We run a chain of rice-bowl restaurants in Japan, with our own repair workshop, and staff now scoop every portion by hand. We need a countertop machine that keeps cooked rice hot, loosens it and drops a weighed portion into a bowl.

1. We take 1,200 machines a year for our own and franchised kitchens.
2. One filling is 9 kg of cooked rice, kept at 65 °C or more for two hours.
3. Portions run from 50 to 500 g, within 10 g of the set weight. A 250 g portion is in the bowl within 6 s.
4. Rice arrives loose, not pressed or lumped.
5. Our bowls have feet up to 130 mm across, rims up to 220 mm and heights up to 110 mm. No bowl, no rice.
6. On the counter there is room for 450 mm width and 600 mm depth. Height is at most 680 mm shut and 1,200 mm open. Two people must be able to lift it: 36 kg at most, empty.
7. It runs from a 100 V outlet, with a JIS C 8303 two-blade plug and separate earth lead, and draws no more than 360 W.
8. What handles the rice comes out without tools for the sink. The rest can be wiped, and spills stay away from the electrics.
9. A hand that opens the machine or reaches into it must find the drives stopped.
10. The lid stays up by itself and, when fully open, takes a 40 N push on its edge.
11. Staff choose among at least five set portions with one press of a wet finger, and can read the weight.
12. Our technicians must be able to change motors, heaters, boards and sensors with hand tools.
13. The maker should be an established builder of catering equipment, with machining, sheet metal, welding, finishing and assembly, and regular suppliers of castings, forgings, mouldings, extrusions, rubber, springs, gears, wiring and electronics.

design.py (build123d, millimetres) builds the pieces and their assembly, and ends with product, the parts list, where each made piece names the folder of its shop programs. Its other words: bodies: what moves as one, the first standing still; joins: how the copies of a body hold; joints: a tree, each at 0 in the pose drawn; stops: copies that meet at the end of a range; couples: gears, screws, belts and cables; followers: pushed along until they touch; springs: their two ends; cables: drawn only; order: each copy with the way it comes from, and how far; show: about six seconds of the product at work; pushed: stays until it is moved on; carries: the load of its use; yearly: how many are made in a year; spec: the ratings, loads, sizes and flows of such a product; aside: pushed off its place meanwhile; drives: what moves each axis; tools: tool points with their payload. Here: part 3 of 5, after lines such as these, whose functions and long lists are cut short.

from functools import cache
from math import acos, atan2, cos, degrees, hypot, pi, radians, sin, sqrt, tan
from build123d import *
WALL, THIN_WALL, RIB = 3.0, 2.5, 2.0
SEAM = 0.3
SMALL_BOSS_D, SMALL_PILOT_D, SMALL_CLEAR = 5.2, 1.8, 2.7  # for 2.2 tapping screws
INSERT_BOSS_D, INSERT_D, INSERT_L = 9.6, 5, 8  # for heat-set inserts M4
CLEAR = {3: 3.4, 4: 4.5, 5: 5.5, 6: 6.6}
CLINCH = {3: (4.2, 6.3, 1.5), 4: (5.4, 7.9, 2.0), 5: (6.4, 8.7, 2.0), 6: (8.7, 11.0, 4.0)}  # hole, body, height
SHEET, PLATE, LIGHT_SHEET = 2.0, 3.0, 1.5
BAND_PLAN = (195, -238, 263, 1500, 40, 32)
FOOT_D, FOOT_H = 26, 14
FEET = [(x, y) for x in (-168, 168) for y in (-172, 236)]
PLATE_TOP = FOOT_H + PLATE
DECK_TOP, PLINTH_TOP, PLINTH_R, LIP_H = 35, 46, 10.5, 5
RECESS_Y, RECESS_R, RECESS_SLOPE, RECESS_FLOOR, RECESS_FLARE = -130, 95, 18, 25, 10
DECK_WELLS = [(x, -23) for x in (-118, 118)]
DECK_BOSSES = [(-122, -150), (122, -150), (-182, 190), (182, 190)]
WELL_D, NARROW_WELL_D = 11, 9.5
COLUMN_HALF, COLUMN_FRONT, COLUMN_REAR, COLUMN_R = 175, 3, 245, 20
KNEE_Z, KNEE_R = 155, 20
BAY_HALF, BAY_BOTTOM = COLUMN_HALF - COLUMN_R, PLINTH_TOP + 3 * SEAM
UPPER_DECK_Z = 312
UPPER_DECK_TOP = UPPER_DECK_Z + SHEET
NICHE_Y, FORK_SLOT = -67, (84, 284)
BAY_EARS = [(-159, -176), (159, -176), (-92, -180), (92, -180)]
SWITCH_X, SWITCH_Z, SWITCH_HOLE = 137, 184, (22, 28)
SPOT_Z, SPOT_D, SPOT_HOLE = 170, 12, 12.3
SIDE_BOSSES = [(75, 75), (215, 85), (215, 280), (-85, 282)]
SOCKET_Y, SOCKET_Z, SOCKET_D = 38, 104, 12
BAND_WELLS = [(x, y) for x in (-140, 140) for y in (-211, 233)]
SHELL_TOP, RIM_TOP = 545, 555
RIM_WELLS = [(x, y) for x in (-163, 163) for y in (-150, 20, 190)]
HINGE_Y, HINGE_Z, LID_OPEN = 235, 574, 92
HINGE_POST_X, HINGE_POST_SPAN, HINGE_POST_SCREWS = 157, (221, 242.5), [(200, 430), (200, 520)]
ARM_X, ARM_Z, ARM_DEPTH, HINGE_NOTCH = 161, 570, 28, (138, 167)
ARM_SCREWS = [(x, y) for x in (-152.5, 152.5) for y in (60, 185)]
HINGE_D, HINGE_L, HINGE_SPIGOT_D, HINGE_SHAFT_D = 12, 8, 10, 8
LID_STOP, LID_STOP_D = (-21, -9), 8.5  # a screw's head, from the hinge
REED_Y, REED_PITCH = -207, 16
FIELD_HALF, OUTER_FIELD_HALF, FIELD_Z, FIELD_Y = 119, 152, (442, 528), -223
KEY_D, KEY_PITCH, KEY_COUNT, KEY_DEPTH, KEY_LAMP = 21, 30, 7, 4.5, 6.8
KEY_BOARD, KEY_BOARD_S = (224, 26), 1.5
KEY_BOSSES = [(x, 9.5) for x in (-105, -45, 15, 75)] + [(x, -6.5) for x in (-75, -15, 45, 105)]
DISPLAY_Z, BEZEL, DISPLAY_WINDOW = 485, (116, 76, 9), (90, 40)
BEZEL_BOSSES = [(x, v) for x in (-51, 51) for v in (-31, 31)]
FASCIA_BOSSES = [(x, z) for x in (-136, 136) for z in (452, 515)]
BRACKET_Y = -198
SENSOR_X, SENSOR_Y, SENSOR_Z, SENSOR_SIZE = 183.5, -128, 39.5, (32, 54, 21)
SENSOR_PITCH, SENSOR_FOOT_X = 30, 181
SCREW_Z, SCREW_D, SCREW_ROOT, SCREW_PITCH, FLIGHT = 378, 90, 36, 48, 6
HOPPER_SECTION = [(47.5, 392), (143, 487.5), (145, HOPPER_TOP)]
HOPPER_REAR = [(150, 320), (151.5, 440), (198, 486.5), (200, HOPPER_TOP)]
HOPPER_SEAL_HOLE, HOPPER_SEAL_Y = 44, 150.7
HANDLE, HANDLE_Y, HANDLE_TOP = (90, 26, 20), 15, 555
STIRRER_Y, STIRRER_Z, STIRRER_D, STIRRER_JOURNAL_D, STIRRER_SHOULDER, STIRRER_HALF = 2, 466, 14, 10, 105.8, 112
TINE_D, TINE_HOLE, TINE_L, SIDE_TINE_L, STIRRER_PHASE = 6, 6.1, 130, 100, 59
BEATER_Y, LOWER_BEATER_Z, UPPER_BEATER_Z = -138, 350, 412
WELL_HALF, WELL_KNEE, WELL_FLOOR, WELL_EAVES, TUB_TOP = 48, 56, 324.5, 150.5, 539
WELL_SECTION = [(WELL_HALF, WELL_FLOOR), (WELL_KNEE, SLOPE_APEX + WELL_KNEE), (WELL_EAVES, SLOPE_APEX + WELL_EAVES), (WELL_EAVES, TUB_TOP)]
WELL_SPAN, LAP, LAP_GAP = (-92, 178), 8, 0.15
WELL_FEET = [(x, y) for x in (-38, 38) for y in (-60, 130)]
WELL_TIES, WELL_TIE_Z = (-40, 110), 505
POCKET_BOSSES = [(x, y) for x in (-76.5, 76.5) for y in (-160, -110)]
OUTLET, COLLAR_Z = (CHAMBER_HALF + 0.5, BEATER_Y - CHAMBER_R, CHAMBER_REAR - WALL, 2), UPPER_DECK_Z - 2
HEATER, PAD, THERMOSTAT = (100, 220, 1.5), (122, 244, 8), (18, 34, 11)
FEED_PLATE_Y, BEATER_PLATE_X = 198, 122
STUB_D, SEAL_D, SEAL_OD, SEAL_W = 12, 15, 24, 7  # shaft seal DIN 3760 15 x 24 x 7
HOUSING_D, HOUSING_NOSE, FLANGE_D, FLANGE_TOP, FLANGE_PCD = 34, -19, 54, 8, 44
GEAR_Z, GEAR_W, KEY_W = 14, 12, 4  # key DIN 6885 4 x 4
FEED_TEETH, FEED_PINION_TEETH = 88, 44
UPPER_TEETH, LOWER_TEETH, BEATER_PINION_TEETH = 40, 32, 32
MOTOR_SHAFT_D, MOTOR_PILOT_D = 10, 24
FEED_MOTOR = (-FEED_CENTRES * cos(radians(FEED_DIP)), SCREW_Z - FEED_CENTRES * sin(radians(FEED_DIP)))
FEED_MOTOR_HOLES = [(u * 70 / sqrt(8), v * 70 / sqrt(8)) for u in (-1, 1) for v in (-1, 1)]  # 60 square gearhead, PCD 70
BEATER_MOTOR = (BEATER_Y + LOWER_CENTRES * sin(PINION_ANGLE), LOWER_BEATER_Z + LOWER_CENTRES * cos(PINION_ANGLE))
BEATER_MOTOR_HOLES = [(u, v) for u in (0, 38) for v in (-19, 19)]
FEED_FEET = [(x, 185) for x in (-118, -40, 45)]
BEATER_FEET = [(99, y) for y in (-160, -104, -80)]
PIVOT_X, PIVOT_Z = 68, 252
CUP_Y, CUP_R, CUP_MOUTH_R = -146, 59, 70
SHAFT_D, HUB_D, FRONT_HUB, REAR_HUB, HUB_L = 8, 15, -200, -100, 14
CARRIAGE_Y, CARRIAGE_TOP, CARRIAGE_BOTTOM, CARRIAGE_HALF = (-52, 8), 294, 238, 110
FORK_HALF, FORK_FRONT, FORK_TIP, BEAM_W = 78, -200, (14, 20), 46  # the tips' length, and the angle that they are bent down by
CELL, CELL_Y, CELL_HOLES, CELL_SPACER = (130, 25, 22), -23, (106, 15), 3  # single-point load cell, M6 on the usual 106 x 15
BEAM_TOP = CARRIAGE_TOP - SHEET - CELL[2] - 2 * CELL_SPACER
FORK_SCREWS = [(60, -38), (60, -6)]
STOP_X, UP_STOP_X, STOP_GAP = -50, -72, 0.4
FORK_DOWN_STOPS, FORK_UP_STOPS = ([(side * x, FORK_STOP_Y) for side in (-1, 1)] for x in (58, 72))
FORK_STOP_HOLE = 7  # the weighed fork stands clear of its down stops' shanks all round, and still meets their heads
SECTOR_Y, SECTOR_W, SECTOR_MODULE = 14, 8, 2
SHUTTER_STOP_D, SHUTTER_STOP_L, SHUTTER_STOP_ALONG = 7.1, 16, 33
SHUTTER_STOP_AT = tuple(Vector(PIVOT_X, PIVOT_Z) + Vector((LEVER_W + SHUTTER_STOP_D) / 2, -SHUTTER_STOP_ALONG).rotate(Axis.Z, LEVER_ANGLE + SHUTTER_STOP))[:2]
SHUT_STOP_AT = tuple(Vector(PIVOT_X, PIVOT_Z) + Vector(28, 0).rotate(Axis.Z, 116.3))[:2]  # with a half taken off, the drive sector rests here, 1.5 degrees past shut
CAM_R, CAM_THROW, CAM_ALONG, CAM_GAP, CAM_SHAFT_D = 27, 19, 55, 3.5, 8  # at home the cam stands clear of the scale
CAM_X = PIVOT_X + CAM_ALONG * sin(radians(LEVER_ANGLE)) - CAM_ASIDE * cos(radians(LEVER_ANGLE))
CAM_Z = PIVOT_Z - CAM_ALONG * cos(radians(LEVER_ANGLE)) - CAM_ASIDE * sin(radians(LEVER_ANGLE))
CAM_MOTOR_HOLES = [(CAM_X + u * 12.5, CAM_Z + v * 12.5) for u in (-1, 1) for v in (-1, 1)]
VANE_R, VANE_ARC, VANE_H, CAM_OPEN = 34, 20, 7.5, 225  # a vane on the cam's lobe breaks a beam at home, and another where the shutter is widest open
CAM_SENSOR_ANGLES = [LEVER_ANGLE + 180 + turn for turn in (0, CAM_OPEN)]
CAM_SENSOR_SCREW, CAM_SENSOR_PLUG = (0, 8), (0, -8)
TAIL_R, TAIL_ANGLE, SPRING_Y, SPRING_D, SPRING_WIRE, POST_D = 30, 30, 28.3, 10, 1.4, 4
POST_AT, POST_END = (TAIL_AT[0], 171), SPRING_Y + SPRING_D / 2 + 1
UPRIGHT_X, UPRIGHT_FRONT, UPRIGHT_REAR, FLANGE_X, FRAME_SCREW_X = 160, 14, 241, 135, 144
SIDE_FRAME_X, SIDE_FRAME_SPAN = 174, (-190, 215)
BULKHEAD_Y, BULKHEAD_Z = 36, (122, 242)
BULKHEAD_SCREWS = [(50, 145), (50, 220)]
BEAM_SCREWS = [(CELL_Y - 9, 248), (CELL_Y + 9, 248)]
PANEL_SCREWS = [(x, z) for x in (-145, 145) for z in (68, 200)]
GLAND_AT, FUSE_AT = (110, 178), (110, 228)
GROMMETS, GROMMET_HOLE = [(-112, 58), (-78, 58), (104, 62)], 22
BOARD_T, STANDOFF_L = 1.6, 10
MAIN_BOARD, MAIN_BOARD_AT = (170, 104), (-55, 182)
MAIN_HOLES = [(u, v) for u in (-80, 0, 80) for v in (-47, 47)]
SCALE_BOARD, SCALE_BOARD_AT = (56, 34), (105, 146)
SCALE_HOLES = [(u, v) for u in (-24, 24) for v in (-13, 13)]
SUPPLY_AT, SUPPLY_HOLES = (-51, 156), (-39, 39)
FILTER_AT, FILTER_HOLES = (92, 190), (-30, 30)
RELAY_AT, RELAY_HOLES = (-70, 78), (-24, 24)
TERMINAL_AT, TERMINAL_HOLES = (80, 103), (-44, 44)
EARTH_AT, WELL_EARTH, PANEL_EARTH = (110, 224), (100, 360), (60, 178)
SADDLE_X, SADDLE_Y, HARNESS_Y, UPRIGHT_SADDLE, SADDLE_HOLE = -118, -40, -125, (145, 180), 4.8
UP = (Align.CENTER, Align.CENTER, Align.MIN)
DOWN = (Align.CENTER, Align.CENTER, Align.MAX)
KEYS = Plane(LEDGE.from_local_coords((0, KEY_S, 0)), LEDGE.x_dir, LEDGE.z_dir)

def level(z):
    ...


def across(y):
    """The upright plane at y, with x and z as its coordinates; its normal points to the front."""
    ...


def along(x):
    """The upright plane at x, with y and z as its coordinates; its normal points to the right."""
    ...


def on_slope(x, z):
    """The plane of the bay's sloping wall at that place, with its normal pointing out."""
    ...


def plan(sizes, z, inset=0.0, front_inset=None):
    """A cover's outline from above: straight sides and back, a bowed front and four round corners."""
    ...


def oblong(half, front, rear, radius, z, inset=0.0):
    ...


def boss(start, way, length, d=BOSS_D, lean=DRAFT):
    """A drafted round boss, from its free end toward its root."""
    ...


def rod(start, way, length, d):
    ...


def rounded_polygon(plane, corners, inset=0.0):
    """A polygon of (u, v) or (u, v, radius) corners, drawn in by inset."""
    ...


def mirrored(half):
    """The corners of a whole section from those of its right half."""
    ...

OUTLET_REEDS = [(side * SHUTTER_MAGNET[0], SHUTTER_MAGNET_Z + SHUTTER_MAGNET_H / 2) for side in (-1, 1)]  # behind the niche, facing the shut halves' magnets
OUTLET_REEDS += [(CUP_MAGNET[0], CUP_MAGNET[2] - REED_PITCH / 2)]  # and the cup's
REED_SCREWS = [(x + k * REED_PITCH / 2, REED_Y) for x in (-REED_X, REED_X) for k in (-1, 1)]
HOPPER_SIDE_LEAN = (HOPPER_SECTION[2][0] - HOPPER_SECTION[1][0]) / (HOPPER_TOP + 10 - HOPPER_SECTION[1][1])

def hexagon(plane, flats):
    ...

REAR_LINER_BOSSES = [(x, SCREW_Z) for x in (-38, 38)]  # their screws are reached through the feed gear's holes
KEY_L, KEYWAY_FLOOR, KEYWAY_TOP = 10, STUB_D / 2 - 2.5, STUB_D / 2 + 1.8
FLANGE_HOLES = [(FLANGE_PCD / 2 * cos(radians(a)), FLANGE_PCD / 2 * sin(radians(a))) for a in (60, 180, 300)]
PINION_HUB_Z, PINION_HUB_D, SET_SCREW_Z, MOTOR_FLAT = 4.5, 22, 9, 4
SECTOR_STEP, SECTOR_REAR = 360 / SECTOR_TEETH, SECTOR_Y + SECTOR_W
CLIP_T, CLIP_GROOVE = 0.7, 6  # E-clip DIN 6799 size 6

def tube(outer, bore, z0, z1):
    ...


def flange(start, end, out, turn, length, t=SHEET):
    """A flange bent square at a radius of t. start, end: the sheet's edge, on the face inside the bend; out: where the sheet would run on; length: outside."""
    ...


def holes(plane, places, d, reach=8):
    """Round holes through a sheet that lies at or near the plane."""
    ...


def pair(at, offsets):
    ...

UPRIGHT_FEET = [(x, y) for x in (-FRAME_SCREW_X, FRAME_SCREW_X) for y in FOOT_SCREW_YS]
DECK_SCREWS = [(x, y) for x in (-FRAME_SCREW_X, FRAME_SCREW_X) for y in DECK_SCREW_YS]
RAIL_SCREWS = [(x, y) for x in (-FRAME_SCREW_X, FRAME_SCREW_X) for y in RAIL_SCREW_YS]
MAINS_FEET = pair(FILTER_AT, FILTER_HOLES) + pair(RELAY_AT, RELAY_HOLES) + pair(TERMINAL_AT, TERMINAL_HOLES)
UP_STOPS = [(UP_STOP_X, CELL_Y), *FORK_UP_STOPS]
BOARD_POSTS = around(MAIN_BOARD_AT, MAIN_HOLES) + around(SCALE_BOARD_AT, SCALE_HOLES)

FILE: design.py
@cache
def make_right_upright():
    inner, bend, leg = UPRIGHT_X - SHEET, 2 * SHEET, UPRIGHT_X - FLANGE_X
    low, high, rear = PLATE_TOP + bend, UPPER_DECK_Z - bend, UPRIGHT_REAR - bend
    nose = UPRIGHT_FRONT + KNEE_Z + 3 - high
    with BuildPart() as upright:
        extrude(rounded_polygon(along(inner), [(UPRIGHT_FRONT, low), (rear, low), (rear, high), (nose + 6, high), (nose + 6, high - 6), (UPRIGHT_FRONT, KNEE_Z + 3, KNEE_R)]), amount=SHEET, dir=(1, 0, 0))
        add(flange((inner, UPRIGHT_FRONT, low), (inner, rear - 8, low), (0, 0, -1), (-1, 0, 0), leg))
        add(flange((inner, nose + 6, high), (inner, rear - 14, high), (0, 0, 1), (-1, 0, 0), leg))
        add(flange((inner, rear, PLINTH_TOP + 8), (inner, rear, high - 8), (0, 1, 0), (-1, 0, 0), leg))
        web = along(UPRIGHT_X)
        for plane, places, d in ((web, SIDE_BOSSES, CLEAR[4]), (web, BULKHEAD_SCREWS + BEAM_SCREWS, CLEAR[5]), (web, [(SOCKET_Y, SOCKET_Z)], 16), (web, [UPRIGHT_SADDLE], SADDLE_HOLE), (level(PLATE_TOP), UPRIGHT_FEET, CLINCH[5][0]),
                                 (level(UPPER_DECK_Z), DECK_SCREWS, CLINCH[5][0]), (across(UPRIGHT_REAR), PANEL_SCREWS, CLINCH[4][0])):
            add(holes(plane, places, d), mode=Mode.SUBTRACT)
    return upright.part


@cache
def make_left_upright():
    with BuildPart() as upright:
        add(make_right_upright())
        mirror(about=Plane.YZ, mode=Mode.REPLACE)
    return upright.part


@cache
def make_upper_deck():
    top = level(UPPER_DECK_TOP)
    with BuildPart() as deck:
        extrude(plan(BAND_PLAN, UPPER_DECK_Z, WALL + 1.2), amount=SHEET)
        extrude(oblong(*OUTLET, UPPER_DECK_Z, -RIB - SEAM), amount=SHEET, mode=Mode.SUBTRACT)  # for the front liner's collar
        extrude(oblong(36, FEED_PLATE_Y + GEAR_Z - 4, FEED_PLATE_Y + GEAR_Z + GEAR_W + 4, 4, UPPER_DECK_Z), amount=SHEET, mode=Mode.SUBTRACT)  # for the feed gear
        for places, d in ((DECK_SCREWS + FEED_FEET + BEATER_FEET, CLEAR[5]), (BAND_WELLS + WELL_FEET + BAY_EARS[2:] + UP_STOPS + FORK_DOWN_STOPS, CLINCH[4][0]), (BAY_EARS[:2] + POCKET_BOSSES, CLEAR[4]),
                          (GROMMETS, GROMMET_HOLE), ([(SADDLE_X, SADDLE_Y), (SADDLE_X, HARNESS_Y)], SADDLE_HOLE)):
            add(holes(top, places, d), mode=Mode.SUBTRACT)
    return deck.part


@cache
def make_right_side_frame():
    inner, bend, (front, rear) = SIDE_FRAME_X - SHEET, 2 * SHEET, SIDE_FRAME_SPAN
    low, high = UPPER_DECK_TOP + bend, SHELL_TOP - WALL - bend
    with BuildPart() as frame:
        with BuildSketch(along(inner)):
            with Locations(((front + rear) / 2, (low + high) / 2)):
                Rectangle(rear - front, high - low)
                with Locations((0, -10)):
                    with GridLocations(186, 0, 2, 1):
                        RectangleRounded(140, 120, 20, mode=Mode.SUBTRACT)
        extrude(amount=SHEET)
        add(flange((inner, front, low), (inner, rear, low), (0, 0, -1), (-1, 0, 0), SIDE_FRAME_X - FLANGE_X))
        add(flange((inner, front, high), (inner, rear, high), (0, 0, 1), (-1, 0, 0), 18.5))
        for plane, places, d in ((level(UPPER_DECK_TOP), DECK_SCREWS, CLEAR[5]), (level(UPPER_DECK_TOP), BAY_EARS, CLINCH[4][0]), (level(high), RIM_WELLS, CLINCH[4][0]), (along(inner), [(y, WELL_TIE_Z) for y in WELL_TIES], CLEAR[4]),
                                 (along(inner), HINGE_POST_SCREWS, CLEAR[5])):
            add(holes(plane, places, d), mode=Mode.SUBTRACT)
    return frame.part


@cache
def make_left_side_frame():
    with BuildPart() as frame:
        add(make_right_side_frame())
        mirror(about=Plane.YZ, mode=Mode.REPLACE)
    return frame.part


def keyed_section(plane, d):
    """Round with two flats: the ends of the torque hinges."""
    with BuildSketch(plane) as section:
        Circle(d / 2)
        Rectangle(d - 2, d, mode=Mode.INTERSECT)
    return section.sketch


def on_hinge(x):
    return Plane((x, HINGE_Y, HINGE_Z), (0, 1, 0), (1, 0, 0))


LID_STOP_AT = (HINGE_Y + LID_STOP[0], HINGE_Z + LID_STOP[1])
HORN_Y = HINGE_Y + LID_STOP[0] * cos(radians(LID_OPEN)) + LID_STOP[1] * sin(radians(LID_OPEN)) + LID_STOP_D / 2


@cache
def make_hinge_post():
    """It stands on a side frame; the open lid's stop meets the horn at its top. x = 0 is its left face."""
    (front, rear), ((y, low), (_, high)) = HINGE_POST_SPAN, HINGE_POST_SCREWS
    outline = [(y - 10, low - 10, 4), (y + 12, low - 10, 4), (rear, high, 20), (rear, HINGE_Z + 6, 8), (HINGE_Y + 3, HINGE_Z + 25, 2), (HORN_Y, HINGE_Z + 25, 2), (HORN_Y, HINGE_Z + 14, 3),
               (front, HINGE_Z + 1, 6), (front, high + 15, 4), (y - 10, high + 10, 4)]
    with BuildPart() as post:
        extrude(rounded_polygon(Plane.YZ, outline), amount=PLATE, dir=(1, 0, 0))
        extrude(keyed_section(on_hinge(0), HINGE_SPIGOT_D + 0.2), amount=PLATE, mode=Mode.SUBTRACT)
        add(holes(Plane.YZ, HINGE_POST_SCREWS, CLINCH[5][0]), mode=Mode.SUBTRACT)
    return post.part


@cache
def make_right_hinge_arm():
    """An angle in the lid; it spreads the stop's force over two bosses."""
    front, rear, low, (y, z) = ARM_SCREWS[0][1] - 15, ARM_SCREWS[1][1] + 13, ARM_Z + 2 * SHEET, LID_STOP_AT
    outline = [(front, low), (y - 10, low, 2), (y - 8, z - 7.5, 6), (y + 8, z - 7.5, 6), (HINGE_Y + 7, HINGE_Z - 8, 5), (HINGE_Y + 7, HINGE_Z + 9, 6),
               (y + 4, low + ARM_DEPTH, 10), (rear - 40, low + ARM_DEPTH, 20), (front, low + 10, 3)]
    with BuildPart() as arm:
        extrude(rounded_polygon(along(ARM_X), outline), amount=SHEET, dir=(1, 0, 0))
        add(flange((ARM_X, front, low), (ARM_X, rear, low), (0, 0, -1), (-1, 0, 0), 17))
        extrude(keyed_section(on_hinge(ARM_X), HINGE_SHAFT_D + 0.2), amount=SHEET, mode=Mode.SUBTRACT)
        add(holes(along(ARM_X), [LID_STOP_AT], CLINCH[5][0], 3) + holes(level(ARM_Z), ARM_SCREWS, CLEAR[4], 3), mode=Mode.SUBTRACT)
    return arm.part


@cache
def make_left_hinge_arm():
    with BuildPart() as arm:
        add(make_right_hinge_arm())
        mirror(about=Plane.YZ, mode=Mode.REPLACE)
    return arm.part


BETWEEN = UPRIGHT_X - SHEET  # half the width between the uprights
CAM_SENSORS = [Plane(across(BULKHEAD_Y).location * Pos(CAM_X, CAM_Z) * Rot(Z=angle) * Pos(VANE_R, 0)) for angle in CAM_SENSOR_ANGLES]
CAM_SENSOR_SCREWS, CAM_SENSOR_PLUGS = ([(p.X, p.Z) for p in (sensor.from_local_coords((*place, 0)) for sensor in CAM_SENSORS)] for place in (CAM_SENSOR_SCREW, CAM_SENSOR_PLUG))


@cache
def make_bulkhead():
    (low, high), half, rear = BULKHEAD_Z, BETWEEN - 2 * SHEET, BULKHEAD_Y + SHEET
    with BuildPart() as wall:
        extrude(rounded_polygon(across(BULKHEAD_Y), mirrored([(half, low), (half, high)])), amount=SHEET, dir=(0, 1, 0))
        for side in (-1, 1):
            add(flange((side * half, rear, low), (side * half, rear, high), (side, 0, 0), (0, 1, 0), 26))
            add(holes(along(side * BETWEEN), BULKHEAD_SCREWS, CLINCH[5][0]), mode=Mode.SUBTRACT)
        for places, d in (([(CAM_X, CAM_Z)], 18.2), (CAM_MOTOR_HOLES + CAM_SENSOR_SCREWS, CLEAR[3]), (BOARD_POSTS, CLINCH[3][0]), (CAM_SENSOR_PLUGS, 6.3)):
            add(holes(across(BULKHEAD_Y), places, d), mode=Mode.SUBTRACT)
    return wall.part


CELL_FIXED, CELL_LIVE = ([(side * CELL_HOLES[0] / 2, CELL_Y + k * CELL_HOLES[1] / 2) for k in (-1, 1)] for side in (1, -1))


@cache
def make_cell_beam():
    half, wide, under = BETWEEN - 2 * SHEET, BEAM_W / 2 - 2 * SHEET, BEAM_TOP - SHEET
    with BuildPart() as beam:
        with Locations((0, CELL_Y, under)):
            Box(2 * half, 2 * wide, SHEET, align=UP)
        for side in (-1, 1):
            add(flange((6 - half, CELL_Y + side * wide, BEAM_TOP), (half - 6, CELL_Y + side * wide, BEAM_TOP), (0, side, 0), (0, 0, 1), 18))
            add(flange((side * half, CELL_Y - wide, under), (side * half, CELL_Y + wide, under), (side, 0, 0), (0, 0, -1), 26))
            add(holes(along(side * BETWEEN), BEAM_SCREWS, CLINCH[5][0]), mode=Mode.SUBTRACT)
        add(holes(level(BEAM_TOP), CELL_FIXED, CLEAR[6]) + holes(level(BEAM_TOP), [(STOP_X, CELL_Y)], CLINCH[4][0]), mode=Mode.SUBTRACT)
    return beam.part


@cache
def make_cell_spacer():
    with BuildPart() as spacer:
        with BuildSketch():
            RectangleRounded(CELL[0] - CELL_HOLES[0], 2 * CELL_HOLES[1], 2)
            with GridLocations(0, CELL_HOLES[1], 1, 2):
                Circle(CLEAR[6] / 2, mode=Mode.SUBTRACT)
        extrude(amount=CELL_SPACER)
    return spacer.part


BUSH_D, BUSH_L = 10, 5.5  # flanged bush 8 x 10
PIVOTS = [(-PIVOT_X, PIVOT_Z), (PIVOT_X, PIVOT_Z)]


@cache
def make_carriage():
    (front, rear), under, bend = CARRIAGE_Y, CARRIAGE_TOP - SHEET, 2 * SHEET
    with BuildPart() as carriage:
        with Locations((0, (front + rear) / 2, under)):
            Box(2 * CARRIAGE_HALF, rear - front - 2 * bend, SHEET, align=UP)
        for y, way in ((front + bend, -1), (rear - bend, 1)):
            add(flange((-CARRIAGE_HALF, y, under), (CARRIAGE_HALF, y, under), (0, way, 0), (0, 0, -1), CARRIAGE_TOP - CARRIAGE_BOTTOM))
        leg = [(-CARRIAGE_HALF, CARRIAGE_BOTTOM), (-CARRIAGE_HALF, POST_AT[1] - 11, 6), (POST_AT[0] + 12, POST_AT[1] - 11, 6), (POST_AT[0] + 30, CARRIAGE_BOTTOM)]
        extrude(rounded_polygon(across(rear), leg), amount=SHEET, dir=(0, -1, 0))
        for plane, places, d in ((across(front), PIVOTS, BUSH_D), (across(rear), PIVOTS, BUSH_D), (across(rear), [POST_AT], CLINCH[4][0]), (level(under), CELL_LIVE, CLEAR[6]), (level(under), FORK_SCREWS, CLINCH[4][0]),
                                 (across(rear), [SHUTTER_STOP_AT, SHUT_STOP_AT], SHUTTER_STOP_D)):
            add(holes(plane, places, d), mode=Mode.SUBTRACT)
    return carriage.part


@cache
def make_cup_fork():
    (length, angle), root, inner = FORK_TIP, FORK_FRONT + FORK_TIP[0], CUP_R + 3
    bend = Axis((0, root, CARRIAGE_TOP - SHEET), (1, 0, 0))
    with BuildPart() as fork:
        extrude(rounded_polygon(level(CARRIAGE_TOP), mirrored([(FORK_HALF, root), (FORK_HALF, CARRIAGE_Y[1] - 4, 6)])), amount=SHEET, dir=(0, 0, 1))
        with BuildSketch(level(CARRIAGE_TOP)):
            with Locations((0, CUP_Y - 50)):
                SlotCenterToCenter(100, 2 * inner, rotation=90)
        extrude(amount=SHEET, mode=Mode.SUBTRACT)
        for end in fork.faces().group_by(Axis.Y)[0]:  # the tips lead the cup's flange up onto the fork
            revolve(end, bend, angle)
        tip = Plane(Pos(bend.position) * Rot(X=angle) * Pos(0, 0, SHEET))
        for side in (-1, 1):
            corners = [(side * inner, 0), (side * inner, 1 - length, 5), (side * FORK_HALF, 1 - length, 6), (side * FORK_HALF, 0)]
            extrude(rounded_polygon(tip, corners), amount=SHEET, dir=tip.z_dir)
        add(holes(level(CARRIAGE_TOP), CELL_LIVE, CLEAR[6]) + holes(level(CARRIAGE_TOP), FORK_SCREWS, CLEAR[4]) + holes(level(CARRIAGE_TOP), FORK_DOWN_STOPS, FORK_STOP_HOLE), mode=Mode.SUBTRACT)
    return fork.part


FEED_AXIS = Plane((0, FEED_PLATE_Y, SCREW_Z), (-1, 0, 0), (0, 1, 0))
FEED_MOTOR_AXIS = Plane((FEED_MOTOR[0], FEED_PLATE_Y, FEED_MOTOR[1]), (-1, 0, 0), (0, 1, 0))
UPPER_AXIS, LOWER_AXIS, BEATER_MOTOR_AXIS = (Plane((BEATER_PLATE_X, y, z), (0, 1, 0), (1, 0, 0)) for y, z in ((BEATER_Y, UPPER_BEATER_Z), (BEATER_Y, LOWER_BEATER_Z), BEATER_MOTOR))
STUB_AXES = [FEED_AXIS, UPPER_AXIS, LOWER_AXIS]
PLATE_FOOT = UPPER_DECK_TOP + 2 * PLATE


def drive_holes(stubs, motor, motor_holes):
    """Pilots and screw holes for the bearing housings and the motor."""
    return [h for axis in stubs for h in holes(axis, [(0, 0)], HOUSING_D + 0.15) + holes(axis, FLANGE_HOLES, CLEAR[4])] + holes(motor, [(0, 0)], MOTOR_PILOT_D + 0.15) + holes(motor, motor_holes, CLEAR[4])


@cache
def make_feed_plate():
    left, right = -135, 62
    with BuildPart() as plate:
        extrude(rounded_polygon(across(FEED_PLATE_Y), [(left, PLATE_FOOT), (right, PLATE_FOOT), (right, 350, 10), (28, 415, 15), (-50, 415, 15), (left, 392, 10)]), amount=PLATE, dir=(0, 1, 0))
        add(flange((left, FEED_PLATE_Y, PLATE_FOOT), (right, FEED_PLATE_Y, PLATE_FOOT), (0, 0, -1), (0, -1, 0), 30, PLATE))
        add(drive_holes([FEED_AXIS], FEED_MOTOR_AXIS, FEED_MOTOR_HOLES) + holes(level(UPPER_DECK_TOP), FEED_FEET, CLINCH[5][0]) + holes(across(FEED_PLATE_Y), REAR_LINER_BOSSES, CLEAR[4]), mode=Mode.SUBTRACT)
    return plate.part


@cache
def make_beater_plate():
    front, rear = -172, -46
    with BuildPart() as plate:
        extrude(rounded_polygon(along(BEATER_PLATE_X), [(front, PLATE_FOOT), (rear, PLATE_FOOT), (rear, 406, 8), (-95, 406, 8), (-112, 443, 10), (front, 443, 15)]), amount=PLATE, dir=(1, 0, 0))
        add(flange((BEATER_PLATE_X, front, PLATE_FOOT), (BEATER_PLATE_X, rear, PLATE_FOOT), (0, 0, -1), (-1, 0, 0), 35.5, PLATE))
        add(drive_holes([UPPER_AXIS, LOWER_AXIS], BEATER_MOTOR_AXIS, BEATER_MOTOR_HOLES) + holes(level(UPPER_DECK_TOP), BEATER_FEET, CLINCH[5][0], 4), mode=Mode.SUBTRACT)
    return plate.part


def well_wall(side, y, z):
    """The inner face of the well's lower wall at that place, with its normal pointing out."""
    lean = (WELL_KNEE - WELL_HALF) / (WELL_SECTION[1][1] - WELL_FLOOR)
    return Plane((side * (WELL_HALF + lean * (z - WELL_FLOOR)), y, z), (0, 1, 0), (side, 0, -lean))


@cache
def make_warming_well():
    floor, knee, eaves, top = WELL_SECTION
    section = mirrored([(*floor, 2), (*knee, 2 + LIGHT_SHEET), (*eaves, 2), (top[0], top[1] + 10)])
    front, length = across(WELL_SPAN[0]), WELL_SPAN[1] - WELL_SPAN[0]
    with BuildPart() as well:
        extrude(rounded_polygon(front, section, -LIGHT_SHEET), amount=length, dir=(0, 1, 0))
        extrude(rounded_polygon(front, section), amount=length, dir=(0, 1, 0), mode=Mode.SUBTRACT)
        split(bisect_by=level(top[1]), keep=Keep.BOTTOM)
        add(holes(level(floor[1]), WELL_FEET, CLEAR[4]) + holes(Plane.YZ, [(y, WELL_TIE_Z) for y in WELL_TIES], CLINCH[4][0], 200) + holes(well_wall(1, *WELL_EARTH), [(0, 0)], 4), mode=Mode.SUBTRACT)
    return well.part


@cache
def make_panel_bracket():
    half, rear, top = 148, BRACKET_Y + LIGHT_SHEET, SHELL_TOP - WALL
    high = top - 2 * LIGHT_SHEET
    with BuildPart() as bracket:
        extrude(rounded_polygon(across(rear), mirrored([(half, 440, 5), (half, high)])), amount=LIGHT_SHEET, dir=(0, -1, 0))
        with BuildSketch(across(rear)):
            with Locations((0, DISPLAY_Z)):
                RectangleRounded(190, 50, 10)
        extrude(amount=LIGHT_SHEET, mode=Mode.SUBTRACT)
        for side in (-1, 1):
            add(flange((side * 30, BRACKET_Y, high), (side * 125, BRACKET_Y, high), (0, 0, 1), (0, -1, 0), 18, LIGHT_SHEET))
        add(holes(across(rear), FASCIA_BOSSES, CLEAR[4]) + holes(level(top), REED_SCREWS, CLINCH[3][0]), mode=Mode.SUBTRACT)
    return bracket.part


PANEL_T = 1.0


@cache
def make_rear_panel():
    rear = across(UPRIGHT_REAR)
    with BuildPart() as panel:
        extrude(rounded_polygon(rear, mirrored([(BAY_HALF - SEAM, PLINTH_TOP + 0.5, 2), (BAY_HALF - SEAM, UPPER_DECK_Z - 0.5, 2)])), amount=PANEL_T, dir=(0, 1, 0))
        with BuildSketch(rear):  # vent
            with Locations((-46, 132)):
                with GridLocations(7, 20, 15, 6):
                    SlotOverall(17, 3.5, rotation=90)
        extrude(amount=-PANEL_T, mode=Mode.SUBTRACT)
        add(holes(rear, PANEL_SCREWS, CLEAR[4]) + holes(rear, [GLAND_AT], 16.3) + holes(rear, [FUSE_AT], 12.3) + holes(rear, [PANEL_EARTH], 4), mode=Mode.SUBTRACT)
    return panel.part


@cache
def make_sensor_bracket():
    """z = 0 is the face that carries the sensor; x points outward."""
    t, half = LIGHT_SHEET, SENSOR_SIZE[1] / 2
    inner, low = SENSOR_SIZE[0] / 2 - t, FOOT_H - SENSOR_Z + t
    with BuildPart() as bracket:
        with Locations((inner, 0, low)):
            Box(t, 2 * half, -2 * t - low, align=(Align.MIN, Align.CENTER, Align.MIN))
        add(flange((inner, -half, -2 * t), (inner, half, -2 * t), (0, 0, 1), (-1, 0, 0), 29, t))
        add(flange((inner, -half, low), (inner, half, low), (0, 0, -1), (-1, 0, 0), 25, t))
        with BuildSketch():  # the lead leaves at either end
            with Locations((0, -half), (0, half)):
                SlotOverall(18, 6, rotation=90)
        extrude(amount=-t, mode=Mode.SUBTRACT)
        add(holes(level(0), SENSOR_HOLES, CLEAR[3], 3) + holes(level(low), [(SENSOR_FOOT_X - SENSOR_X, k * SENSOR_PITCH / 2) for k in (-1, 1)], CLEAR[4], 4), mode=Mode.SUBTRACT)
        add(holes(level(low), SENSOR_HOLES, 6.5, 4), mode=Mode.SUBTRACT)  # for the screwdriver
    return bracket.part


SENSOR_HOLES = [(-2, -6), (-2, 6)]

# ======== Insulation and circuit boards


def slab(size, thickness, radius, places=(), d=0):
    with BuildPart() as part:
        with BuildSketch():
            RectangleRounded(*size, radius)
            if places:
                with Locations(*places):
                    Circle(d / 2, mode=Mode.SUBTRACT)
        extrude(amount=thickness)
    return part.part


WELL_MIDDLE, WELL_UNDER = sum(WELL_SPAN) / 2, WELL_SECTION[0][1] - LIGHT_SHEET
SPACER_D, PAD_R = 10, 5
PAD_WINDOW, LID_PAD = (THERMOSTAT[0] + 4, THERMOSTAT[1] + 6), (290, 310, 10, 15)
FLOOR_PAD, FLOOR_PAD_HOLES, FLOOR_PAD_HOLE = (2 * WELL_HALF + 2, PAD[1]), [(x, y - WELL_MIDDLE) for x, y in WELL_FEET], SPACER_D + 2


@cache
def make_side_insulation():
    with BuildPart() as pad:
        with BuildSketch():
            RectangleRounded(*PAD[:2], PAD_R)
            RectangleRounded(*PAD_WINDOW, PAD_R, mode=Mode.SUBTRACT)
        extrude(amount=PAD[2])
    return pad.part


@cache
def make_floor_insulation():
    return slab(FLOOR_PAD, PAD[2], PAD_R, FLOOR_PAD_HOLES, FLOOR_PAD_HOLE)


@cache
def make_lid_insulation():
    return slab(LID_PAD[:2], *LID_PAD[2:])


@cache
def make_main_board():
    return slab(MAIN_BOARD, BOARD_T, 2, MAIN_HOLES, 3.2)


@cache
def make_scale_board():
    return slab(SCALE_BOARD, BOARD_T, 2, SCALE_HOLES, 3.2)


KEY_BOARD_HOLES = [(u, v - KEY_BOARD_S) for u, v in KEY_BOSSES]


@cache
def make_key_board():
    return slab(KEY_BOARD, BOARD_T, 1, KEY_BOARD_HOLES, SMALL_CLEAR)


# ======== Bought parts, modelled simply


def turned(*profile):
    with BuildPart() as part:
        revolve(rounded_polygon(Plane.XZ, profile), Axis.Z)
    return part.part


def headed(d, length, head_d, head_h, tip=None):
    """A screw with a domed, cross-recessed head; a tapping screw has a point."""
    r, point = d / 2, (0.8 * d, 0.1 * d) if tip else (0.12 * d, 0.38 * d)
    with BuildPart() as screw:
        add(turned((0, -length), (point[1], -length), (r, point[0] - length), (r, 0), (head_d / 2, 0), (head_d / 2, 0.45 * head_h), (0.3 * head_d, head_h), (0, head_h)))
        with BuildSketch(level(head_h)):
            Rectangle(0.5 * head_d, 0.12 * head_d)
            Rectangle(0.12 * head_d, 0.5 * head_d)
        extrude(amount=-0.55 * head_h, mode=Mode.SUBTRACT)
    return screw.part


@cache
def make_screw(d, length):  # ISO 7045
    return headed(d, length, *{3: (5.6, 2.4), 4: (8, 3.1), 5: (9.5, 3.7)}[d])


@cache
def make_tapping_screw(d, length):
    return headed(d, length, 1.9 * d, 0.83 * d, tip=True)


@cache
def make_cap_screw(d, length):  # ISO 4762
    head, key = {5: (8.5, 4), 6: (10, 5)}[d]
    with BuildPart() as screw:
        add(turned((0, -length), (d / 2 - 0.6, -length), (d / 2, 0.6 - length), (d / 2, 0), (head / 2, 0), (head / 2, 0.9 * d), (0.45 * head, d), (0, d)))
        extrude(hexagon(level(d), key), amount=-0.55 * d, mode=Mode.SUBTRACT)
    return screw.part


@cache
def make_set_screw(d, length):  # ISO 4026
    with BuildPart() as screw:
        add(turned((0, -length), (0.38 * d, -length), (d / 2, 0.12 * d - length), (d / 2, 0), (0, 0)))
        extrude(hexagon(level(0), d / 2), amount=-0.47 * d, mode=Mode.SUBTRACT)
    return screw.part


@cache
def make_button_screw():  # ISO 7380 M5x20
    with BuildPart() as screw:
        add(turned((0, -20), (1.9, -20), (2.5, -19.4), (2.5, 0), (4.75, 0), (4.75, 0.4), (4.3, 1.1), (1.9, 2.75), (0, 2.75)))
        extrude(hexagon(level(2.75), 3), amount=-2, mode=Mode.SUBTRACT)
    return screw.part


@cache
def make_thumb_screw(length):
    return turned((0, -length), (1.6, -length), (2, 0.5 - length), (2, 0), (8, 0), (8, 3.1), (7.6, 3.5), (0, 3.5))


@cache
def make_nut(d, flats, height):
    with BuildPart() as nut:
        extrude(hexagon(level(0), flats), amount=height)
        Hole(d / 2)
    return nut.part


@cache
def make_nylon_nut():  # ISO 10511 M4
    with BuildPart() as nut:
        add(make_nut(4, 7, 3.2))
        add(turned((2, 3.2), (3.3, 3.2), (2.8, 5), (2, 5)))
    return nut.part


@cache
def make_clinch_nut(d):
    hole, body, height = CLINCH[d]
    return turned((d / 2, -0.9), (hole / 2, -0.9), (hole / 2, 0), (body / 2, 0), (body / 2, height), (d / 2, height))


@cache
def make_ring(outer, bore, height):
    """Washers, sleeves, standoffs and bearing rings."""
    return tube(outer, bore, 0, height)


@cache
def make_pin(d, length, edge=0.2):
    return turned((0, 0), (d / 2 - edge, 0), (d / 2, edge), (d / 2, length - edge), (d / 2 - edge, length), (0, length))


@cache
def make_insert():
    return tube(INSERT_D, 4, -INSERT_L, 0)


@cache
def make_e_clip():
    with BuildPart() as clip:
        with BuildSketch():
            Circle(6)
            Circle(CLIP_GROOVE / 2, mode=Mode.SUBTRACT)
            Polygon((0, -2.6), (2, -2.6), (6, -3.6), (6, 3.6), (2, 2.6), (0, 2.6), align=None, mode=Mode.SUBTRACT)
        extrude(amount=CLIP_T)
    return clip.part


@cache
def make_o_ring(bore, cord):
    return Solid.make_torus((bore + cord) / 2, cord / 2)


@cache
def make_key():
    with BuildPart() as key:
        with BuildSketch(along(KEYWAY_FLOOR)):
            SlotOverall(KEY_L, KEY_W, rotation=90)
        extrude(amount=KEY_W)
    return key.part


@cache
def make_lip_seal():
    r, out = SEAL_D / 2, SEAL_OD / 2
    return turned((r, 0), (r + 1.2, 0), (r + 1.8, 5), (out - 1.2, 5), (out - 1.2, 0), (out, 0), (out, SEAL_W), (r + 0.6, SEAL_W), (r, 2))


@cache
def make_bush():
    r = SHAFT_D / 2 + 0.01
    return turned((r, 1 - BUSH_L), (BUSH_D / 2, 1 - BUSH_L), (BUSH_D / 2, 0), (7.5, 0), (7.5, 1), (r, 1))


@cache
def make_spring_post(length):
    neck, head = length - SPRING_D - 1.4, length - 0.8
    return turned((0, -6), (2, -6), (2, 0), (3.5, 0), (3.5, neck), (POST_D / 2, neck), (POST_D / 2, head), (2.8, head), (2.8, length), (0, length))


@cache
def make_foot():
    return turned((0, 0), (FOOT_D / 2 - 3.5, 0), (FOOT_D / 2 - 2, 1.5), (FOOT_D / 2, FOOT_H), (3, FOOT_H), (3, FOOT_H + 9), (0, FOOT_H + 9))


@cache
def make_deck_plug():
    return turned((0, -4), (WELL_D / 2 - 0.3, -4), (WELL_D / 2 + 0.3, -2.5), (WELL_D / 2, -1.5), (WELL_D / 2, 0), (6.5, 0), (6, 0.8), (0, 1.2))


@cache
def make_grommet():
    r = GROMMET_HOLE / 2
    return turned((8, -2), (r + 1.2, -2), (r + 1.2, 0), (r, 0), (r, SHEET), (r + 3, SHEET), (r + 3, SHEET + 2), (8, SHEET + 2))


def snap_foot():
    return turned((0, 0), (2.3, 0), (2.3, -SHEET - 0.05), (2.9, -SHEET - 0.05), (1.2, -SHEET - 4), (0, -SHEET - 4))


HARNESS = (24, 26, 14)


@cache
def make_harness_socket():
    """Its mouth faces -y."""
    with BuildPart() as socket:
        Box(*HARNESS, align=UP)
        with Locations((0, -HARNESS[1] / 2, 2)):
            Box(HARNESS[0] - 4, 20, HARNESS[2] - 4, align=UP, mode=Mode.SUBTRACT)
        add(snap_foot())
    return socket.part


@cache
def make_harness_plug():
    """y = 0 is the socket's mouth."""
    with BuildPart() as plug:
        Box(HARNESS[0] - 4, 20, HARNESS[2] - 4)
        Box(HARNESS[0], 14, HARNESS[2] - 2, align=(Align.CENTER, Align.MAX, Align.CENTER))
    return plug.part


@cache
def make_wire_saddle():
    with BuildPart() as saddle:
        with BuildSketch(Plane.XZ):
            with Locations((0, 12)):
                RectangleRounded(24, 24, 3)
                RectangleRounded(20, 20, 2, mode=Mode.SUBTRACT)
        extrude(amount=2.5, both=True)
        add(snap_foot())
    return saddle.part


HINGE_CLIP = ARM_X + SHEET + 0.1 - HINGE_POST_X


@cache
def make_hinge_body():
    """z = 0 is the post's inner face."""
    with BuildPart() as body:
        add(rod((0, 0, 0), (0, 0, -1), HINGE_L, HINGE_D))
        extrude(keyed_section(level(0), HINGE_SPIGOT_D), amount=PLATE)
        add([rod((0, 0, PLATE), (0, 0, -1), PLATE + 1, CLIP_GROOVE + 0.1), rod((0, 0, -1), (0, 0, -1), HINGE_L - 1, HINGE_SHAFT_D + 0.1)], mode=Mode.SUBTRACT)
    return body.part


@cache
def make_hinge_shaft():
    with BuildPart() as shaft:
        extrude(keyed_section(level(PLATE + 0.05), HINGE_SHAFT_D), amount=HINGE_CLIP - PLATE + CLIP_T + 2)
        add(tube(2 * HINGE_SHAFT_D, CLIP_GROOVE - 0.02, HINGE_CLIP, HINGE_CLIP + CLIP_T + 0.05), mode=Mode.SUBTRACT)
        add([rod((0, 0, PLATE + 0.05), (0, 0, -1), PLATE + 2, CLIP_GROOVE - 0.02), rod((0, 0, -1.05), (0, 0, -1), HINGE_L - 1.1, HINGE_SHAFT_D)])
    return shaft.part


MOTOR_THREAD, MOTOR_JOURNAL = 9, 14


def motor_face(pilot, shaft_d, places, d):
    """What a gearhead's face adds and what it takes away: pilot; shaft bore and tapped holes."""
    return rod((0, 0, 0), (0, 0, 1), 2, pilot), [rod((0, 0, 2), (0, 0, -1), 2.1 + MOTOR_JOURNAL, shaft_d + 0.06), *[rod((u, v, 0), (0, 0, -1), MOTOR_THREAD, d) for u, v in places]]


FEED_MOTOR_L, BEATER_MOTOR_END, CAM_MOTOR_L = 118, 133, 80


@cache
def make_feed_motor():
    pilot, bores = motor_face(MOTOR_PILOT_D, MOTOR_SHAFT_D, FEED_MOTOR_HOLES, 4)
    with BuildPart() as motor:
        with BuildSketch():
            RectangleRounded(60, 60, 5)
        extrude(amount=-43)
        add(turned((0, -43), (29, -43), (29, -103), (20, -105), (20, -FEED_MOTOR_L), (0, -FEED_MOTOR_L)))
        add(pilot)
        add(bores, mode=Mode.SUBTRACT)
    return motor.part


@cache
def make_beater_motor():
    pilot, bores = motor_face(MOTOR_PILOT_D, MOTOR_SHAFT_D, BEATER_MOTOR_HOLES, 4)
    with BuildPart() as motor:
        with BuildSketch():
            with Locations((15, 0)):
                RectangleRounded(70, 48, 5)
        extrude(amount=-38)
        add(rod((50, 0, -19), (1, 0, 0), 70, 37))
        add(rod((120, 0, -19), (1, 0, 0), BEATER_MOTOR_END - 120, 30))
        add(pilot)
        add(bores, mode=Mode.SUBTRACT)
    return motor.part


@cache
def make_motor_shaft():
    with BuildPart() as shaft:
        add(rod((0, 0, -MOTOR_JOURNAL), (0, 0, 1), MOTOR_JOURNAL + GEAR_Z + GEAR_W, MOTOR_SHAFT_D - 0.02))
        with Locations((MOTOR_FLAT, 0, PINION_HUB_Z)):
            Box(5, 12, 30, align=(Align.MIN, Align.CENTER, Align.MIN), mode=Mode.SUBTRACT)
    return shaft.part


CAM_MOTOR_TAPS = [(u - CAM_X, v - CAM_Z) for u, v in CAM_MOTOR_HOLES]
CAM_REACH = BULKHEAD_Y + SHEET - SECTOR_REAR


@cache
def make_cam_motor():
    pilot, bores = motor_face(18, CAM_SHAFT_D, CAM_MOTOR_TAPS, 3)
    with BuildPart() as motor:
        add(turned((0, 0), (21, 0), (21, -30), (18, -30), (18, -CAM_MOTOR_L), (0, -CAM_MOTOR_L)))
        add(pilot)
        add(bores, mode=Mode.SUBTRACT)
    return motor.part


@cache
def make_cam_shaft():
    end = CAM_REACH + SECTOR_W - 0.3
    with BuildPart() as shaft:
        add(rod((0, 0, -MOTOR_JOURNAL), (0, 0, 1), MOTOR_JOURNAL + end, CAM_SHAFT_D))
        with Locations((1 - CAM_SHAFT_D / 2, 0, CAM_REACH)):
            Box(5, 12, 30, align=(Align.MAX, Align.CENTER, Align.MIN), mode=Mode.SUBTRACT)
        add(rod((0, 0, end), (0, 0, -1), 8, 3), mode=Mode.SUBTRACT)
    return shaft.part


@cache
def make_cam_sensor():
    """The vane passes along y, through a slot 5 wide."""
    with BuildPart() as sensor:
        Box(13, 24, 5, align=UP)
        with GridLocations(9, 0, 2, 1):
            Box(4, 6, 11, align=UP)
        add(rod((*CAM_SENSOR_PLUG, 0), (0, 0, -1), 6, 6))
        add(rod((*CAM_SENSOR_SCREW, 0), (0, 0, 1), 5, 3), mode=Mode.SUBTRACT)
    return sensor.part


@cache
def make_load_cell():
    with BuildPart() as cell:
        Box(*CELL, align=UP)
        with BuildSketch(Plane.XZ):
            with Locations((0, CELL[2] / 2)):
                Rectangle(40, 7)
                with GridLocations(40, 0, 2, 1):
                    Circle(8)
        extrude(amount=CELL[1], both=True, mode=Mode.SUBTRACT)
        with GridLocations(*CELL_HOLES, 2, 2):
            Hole(3)
    return cell.part


def footed(size, places, foot_t=3):
    """A case with a mounting foot at each end."""
    with BuildPart() as case:
        Box(*size, align=UP)
        Box(2 * places[1] + 11, min(size[1], 20), foot_t, align=UP)
        with Locations(*[(u, 0, foot_t) for u in places]):
            Hole(CLEAR[4] / 2)
    return case.part


SUPPLY, FILTER, RELAY, TERMINAL = (159, 97, 30), (48, 38, 28), (36, 44, 24), (76, 22, 18)


@cache
def make_supply():
    with BuildPart() as supply:
        Box(*SUPPLY, align=UP)
        with Locations((SUPPLY[0] / 2, 0, 16)):  # the step over its terminals
            Box(28, 80, 20, align=UP, mode=Mode.SUBTRACT)
        add([rod((u, 0, 0), (0, 0, 1), 5, 3) for u in SUPPLY_HOLES], mode=Mode.SUBTRACT)
    return supply.part


@cache
def make_filter():
    return footed(FILTER, FILTER_HOLES)


@cache
def make_heater_relay():
    return footed(RELAY, RELAY_HOLES)


@cache
def make_terminal_block():
    return footed(TERMINAL, TERMINAL_HOLES)


@cache
def make_heater():
    with BuildPart() as heater:
        Box(*HEATER, align=UP)
        Box(*THERMOSTAT, align=UP)
    return heater.part


@cache
def make_thermistor():
    return slab((8, 20), 4, 2)


@cache
def make_reed_switch():
    with BuildPart() as reed:
        Box(24, 13, 3, align=UP)
        Box(9, 13, 6, align=UP)
        with GridLocations(REED_PITCH, 0, 2, 1):
            Hole(CLEAR[3] / 2)
    return reed.part


DISPLAY_BACK = -THIN_WALL - 10


@cache
def make_display():
    """z = 0 is the floor of the fascia's field."""
    with BuildPart() as display:
        with Locations((0, 0, -THIN_WALL)):
            Box(BEZEL[0] - 4, BEZEL[1] - 4, BOARD_T, align=DOWN)
            Box(DISPLAY_WINDOW[0] + 6, DISPLAY_WINDOW[1] + 6, THIN_WALL + BEZEL[2] - RIB - 0.3, align=UP)
            Box(80, 44, -DISPLAY_BACK - THIN_WALL, align=DOWN)
        with Locations(*BEZEL_BOSSES):
            Hole(SMALL_CLEAR / 2)
    return display.part


SWITCH_DEPTH = 24


@cache
def make_switch_frame():
    w, h = SWITCH_HOLE[0] - 0.3, SWITCH_HOLE[1] - 0.3
    with BuildPart() as switch:
        Box(w, h, SWITCH_DEPTH, align=DOWN)
        Box(w + 3.3, h + 4.3, 2, align=UP)
        barbs = mirrored([(h / 2 - 1, -WALL - 6), (h / 2, -WALL - 6), (h / 2 + 0.65, -WALL - 0.05)])
        extrude(rounded_polygon(Plane.YZ, barbs), amount=4, both=True)
    return switch.part


@cache
def make_switch_rocker():
    with BuildPart() as rocker:
        extrude(rounded_polygon(Plane.YZ, [(-11, 2), (11, 2), (11, 3.2), (0, 4), (-11, 8)]), amount=8.5, both=True)
    return rocker.part


SPOT_L = 22


@cache
def make_spotlight():
    return turned((0, -SPOT_L), (SPOT_D / 2, -SPOT_L), (SPOT_D / 2, 0), (8, 0), (7, 2), (0, 3))


@cache
def make_gland():
    with BuildPart() as gland:
        add(turned((3.6, -8), (8, -8), (8, 0), (7.6, 3.5), (7.6, 5.5), (10.6, 5.5), (10.6, 14), (7.6, 20), (3.6, 20)))
        extrude(hexagon(level(0), 19), amount=3.5)
        Hole(3.6)
    return gland.part


FUSE_L = 34


@cache
def make_fuse_holder():
    return turned((0, -FUSE_L), (4.5, -FUSE_L), (4.5, -12), (6, -12), (6, 0), (8, 0), (8, 3), (6.5, 3), (6, 10), (0, 10))


SOCKET_L = 12


@cache
def make_sensor_socket():
    return turned((0, -SOCKET_L), (SOCKET_D / 2, -SOCKET_L), (SOCKET_D / 2, 0), (9, 0), (9, 2), (5, 2), (5, -4), (0, -4))


@cache
def make_sensor_plug():
    with BuildPart() as plug:
        with BuildSketch(level(2)):
            RectangleRounded(21, 20, 6)
        extrude(amount=15)
        fillet(plug.edges().group_by(Axis.Z)[-1], 3)
        add(rod((0, 0, 2), (0, 0, -1), 6, 10))
        add(boss((16, 0, 10), (-1, 0, 0), 7, 6, 0.2))
    return plug.part


SENSOR_HALF = 17


@cache
def make_bowl_sensor():
    half = SENSOR_SIZE[0] / 2
    with BuildPart() as sensor:
        with Locations((3 - half, 0, 0)):
            Box(2 * half - 7, 2 * SENSOR_HALF, SENSOR_SIZE[2] - RIB, align=(Align.MIN, Align.CENTER, Align.MIN))
            Box(2.6, 2 * SENSOR_HALF, 15.4, align=(Align.MAX, Align.CENTER, Align.MIN))
        add([rod((u, v, 0), (0, 0, 1), 7, 3) for u, v in SENSOR_HOLES], mode=Mode.SUBTRACT)
    return sensor.part


PLUG_TAIL = 36


@cache
def make_mains_plug():
    """JIS C 8303: two flat blades 12.7 apart. It lies on z = 0, with its cord toward +y."""
    with BuildPart() as plug:
        with BuildSketch():
            Polygon(*mirrored([(12.5, -13), (12.5, 0), (8, 13)]), align=None)
        extrude(amount=16)
        fillet(plug.edges(), 2.5)
        add(boss((0, PLUG_TAIL, 9), (0, -1, 0), PLUG_TAIL - 12, 8.5, 0.07))
        for k in range(3):
            add(rod((0, 17 + 6 * k, 9), (0, 1, 0), 3, 13.5 - k))
        with Locations((-6.35, -12, 8), (6.35, -12, 8)):
            Box(1.5, 18, 6.3, align=(Align.CENTER, Align.MAX, Align.CENTER))
    return plug.part


@cache
def make_earth_tag():
    with BuildPart() as tag:
        add(rod((0, 0, 2), (0, 1, 0), 11, 4))
        with BuildSketch(level(1.6)):
            with Locations((0, 16)):
                RectangleRounded(7, 12, 2)
            with Locations((0, 21)):
                SlotOverall(10, 3.6, rotation=90, mode=Mode.SUBTRACT)
        extrude(amount=0.8)
    return tag.part


# ======== Where things sit


def seat(point, way):
    return Plane(tuple(point), z_dir=tuple(way)).location


def mesh_turn(toward, count, mate_count):
    """How far a gear is turned to mesh with a mate that lies at that angle and has a tooth on its own x axis."""
    pitch = 360 / count
    return (toward + ((toward + 180) * mate_count - 180) / count + pitch / 2) % pitch - pitch / 2


def bearing_to(axis, mate):
    at = axis.to_local_coords(mate.origin)
    return degrees(atan2(at.Y, at.X))


FEED_ROTOR, BEATER_PINION_ROTOR = FEED_AXIS, BEATER_MOTOR_AXIS
FEED_PINION_ROTOR, UPPER_ROTOR, LOWER_ROTOR = (Plane(axis.location * Rot(Z=mesh_turn(bearing_to(axis, mate), count, mate_count))) for axis, mate, count, mate_count in (
    (FEED_MOTOR_AXIS, FEED_AXIS, FEED_PINION_TEETH, FEED_TEETH), (UPPER_AXIS, BEATER_MOTOR_AXIS, UPPER_TEETH, BEATER_PINION_TEETH), (LOWER_AXIS, BEATER_MOTOR_AXIS, LOWER_TEETH, BEATER_PINION_TEETH)))
ROTORS, PINIONS = [FEED_ROTOR, UPPER_ROTOR, LOWER_ROTOR], [FEED_PINION_ROTOR, BEATER_PINION_ROTOR]
CUP = Pos(0, CUP_Y, PIVOT_Z)
STIRRER = Plane(Plane((0, STIRRER_Y, STIRRER_Z), (0, 1, 0), (1, 0, 0)).location * Rot(Z=STIRRER_PHASE))
HOPPER_SEAL = Plane((0, HOPPER_SEAL_Y, SCREW_Z), (1, 0, 0), (0, HOPPER_REAR[1][1] - HOPPER_REAR[0][1], HOPPER_REAR[0][0] - HOPPER_REAR[1][0]))
HANDLES = [Plane((side * (HOPPER_SECTION[1][0] + HOPPER_SIDE_LEAN * (HANDLE_TOP - HOPPER_SECTION[1][1])), HANDLE_Y, HANDLE_TOP), (0, -side, 0), (-side, 0, HOPPER_SIDE_LEAN)) for side in (-1, 1)]
REED_SEATS = [Plane((x, NICHE_Y + WALL, z), (0, 0, -1), (0, 1, 0)) for x, z in OUTLET_REEDS]
HARNESS_MOUTH = Plane((SADDLE_X, HARNESS_Y - HARNESS[1] / 2, UPPER_DECK_TOP + HARNESS[2] / 2))
SHAFTS = [Plane((x, 0, z), (-1, 0, 0), (0, 1, 0)) for x, z in PIVOTS]
CAM_AXIS = Plane((CAM_X, BULKHEAD_Y + SHEET, CAM_Z), (1, 0, 0), (0, -1, 0))
DISPLAY = Plane((0, FIELD_Y, DISPLAY_Z), (1, 0, 0), (0, -1, 0))
KEY_BOARD_PLANE = Plane(KEYS.from_local_coords((0, KEY_BOARD_S, -KEY_DEPTH - BOARD_T)), KEYS.x_dir, KEYS.z_dir)
MAIN_PLANE, SCALE_PLANE = (Plane((x, BULKHEAD_Y + STANDOFF_L, z), (-1, 0, 0), (0, 1, 0)) for x, z in (MAIN_BOARD_AT, SCALE_BOARD_AT))
SENSORS = [Plane((side * SENSOR_X, SENSOR_Y, SENSOR_Z), (side, 0, 0), (0, 0, 1)) for side in (-1, 1)]
HINGES = [Plane((side * HINGE_POST_X, HINGE_Y, HINGE_Z), (0, -1, 0), (side, 0, 0)) for side in (-1, 1)]
SLOPES = [Plane((side * (WELL_SECTION[1][0] + WELL_SECTION[2][0]) / 2, WELL_MIDDLE, (WELL_SECTION[1][1] + WELL_SECTION[2][1]) / 2), (side, 0, 1), (side, 0, -1)).offset(LIGHT_SHEET) for side in (-1, 1)]
SWITCH, SPOT = on_slope(SWITCH_X, SWITCH_Z), on_slope(0, SPOT_Z)
SOCKET = Plane((COLUMN_HALF, SOCKET_Y, SOCKET_Z), (0, 1, 0), (1, 0, 0))
GLAND, FUSE = (Plane((x, UPRIGHT_REAR + PANEL_T, z), (1, 0, 0), (0, 1, 0)) for x, z in (GLAND_AT, FUSE_AT))
PLUG = Plane(Pos(70, -203, RECESS_FLOOR) * Rot(Z=-16))
EARTH_TAG = Plane(Pos(-22, -86, RECESS_FLOOR) * Rot(Z=-45))
THERMISTOR = Plane(well_wall(-1, 20, 360).offset(LIGHT_SHEET).location * Rot(Z=-90))
# Each earth stud: the face that its head lies flush in, its sheet and that sheet's thickness
EARTHS = [(Plane((*EARTH_AT, FOOT_H)), "Base plate-1", PLATE), (well_wall(1, *WELL_EARTH), "Warming well-1", LIGHT_SHEET),
          (Plane((PANEL_EARTH[0], UPRIGHT_REAR + PANEL_T, PANEL_EARTH[1]), (1, 0, 0), (0, -1, 0)), "Rear panel-1", PANEL_T)]
SADDLES = [(Plane((SADDLE_X, SADDLE_Y, UPPER_DECK_TOP)), "Upper deck-1")]
SADDLES += [(Plane((side * BETWEEN, *UPRIGHT_SADDLE), (0, 1, 0), (-side, 0, 0)), sheet) for side, sheet in ((-1, "Left upright-1"), (1, "Right upright-1"))]
CELL_Z, FORK_TOP = BEAM_TOP + CELL_SPACER, CARRIAGE_TOP + SHEET
STUB_WASHER, CAM_WASHER = (15, 5.3, 1.2), (9, 3.2, 0.8)  # ISO 7093
SEALING_WASHER, TIE_SPACER_L = (9, 4.3, 0.8), SIDE_FRAME_X - SHEET - WELL_EAVES - LIGHT_SHEET
TOP, BELOW, FRONT, REAR, LEFT, RIGHT = (0, 0, 1), (0, 0, -1), (0, -1, 0), (0, 1, 0), (-1, 0, 0), (1, 0, 0)
SIDES = (("left", -1, LEFT, RIGHT), ("right", 1, RIGHT, LEFT))

# ======== Fixings: name -> screw, the points under its heads, the way the heads face, and the sheet with the clinch nuts and its far side's distance

FIXINGS = {}


def fix(name, screw, plane, places, way, sheet=None, grip=0):
    FIXINGS[name] = (screw, [plane.from_local_coords((u, v, 0)) for u, v in places], Vector(way), sheet, grip)


def on_side(places, side):
    return [p for p in places if p[0] * side > 0]


# These screws of the drives, the frame and the hinge are bought with a patch of thread lock; none of them touches ABS
FRAME_SCREW, POST_SCREW, MOTOR_SCREW, CAM_SCREW, STUB_SCREW = (f"Screw {size}, thread lock" for size in ("M5x8", "M5x20", "M4x8", "M3x6", "M5x10"))
LID_STOP_SCREW, SET_SCREW = "Lid stop screw M5, thread lock", "Pinion set screw, thread lock"

fix("feet", "Foot M6", level(FOOT_H), FEET, BELOW, "Base plate-1", PLATE)
fix("rails", FRAME_SCREW, level(FOOT_H - SHEET), RAIL_SCREWS, BELOW, "Base plate-1", SHEET + PLATE)
fix("mains parts", "Screw M4x8", level(PLATE_TOP + 3), MAINS_FEET, TOP, "Base plate-1", 3 + PLATE)
fix("supply", "Screw M3x6", level(FOOT_H), pair(SUPPLY_AT, SUPPLY_HOLES), BELOW)
fix("deck wells", "Screw M4x8", level(PLATE_TOP + THIN_WALL), DECK_WELLS, TOP, "Base plate-1", THIN_WALL + PLATE)
fix("deck bosses", "Tapping screw 4.2x13", level(FOOT_H), DECK_BOSSES, BELOW)
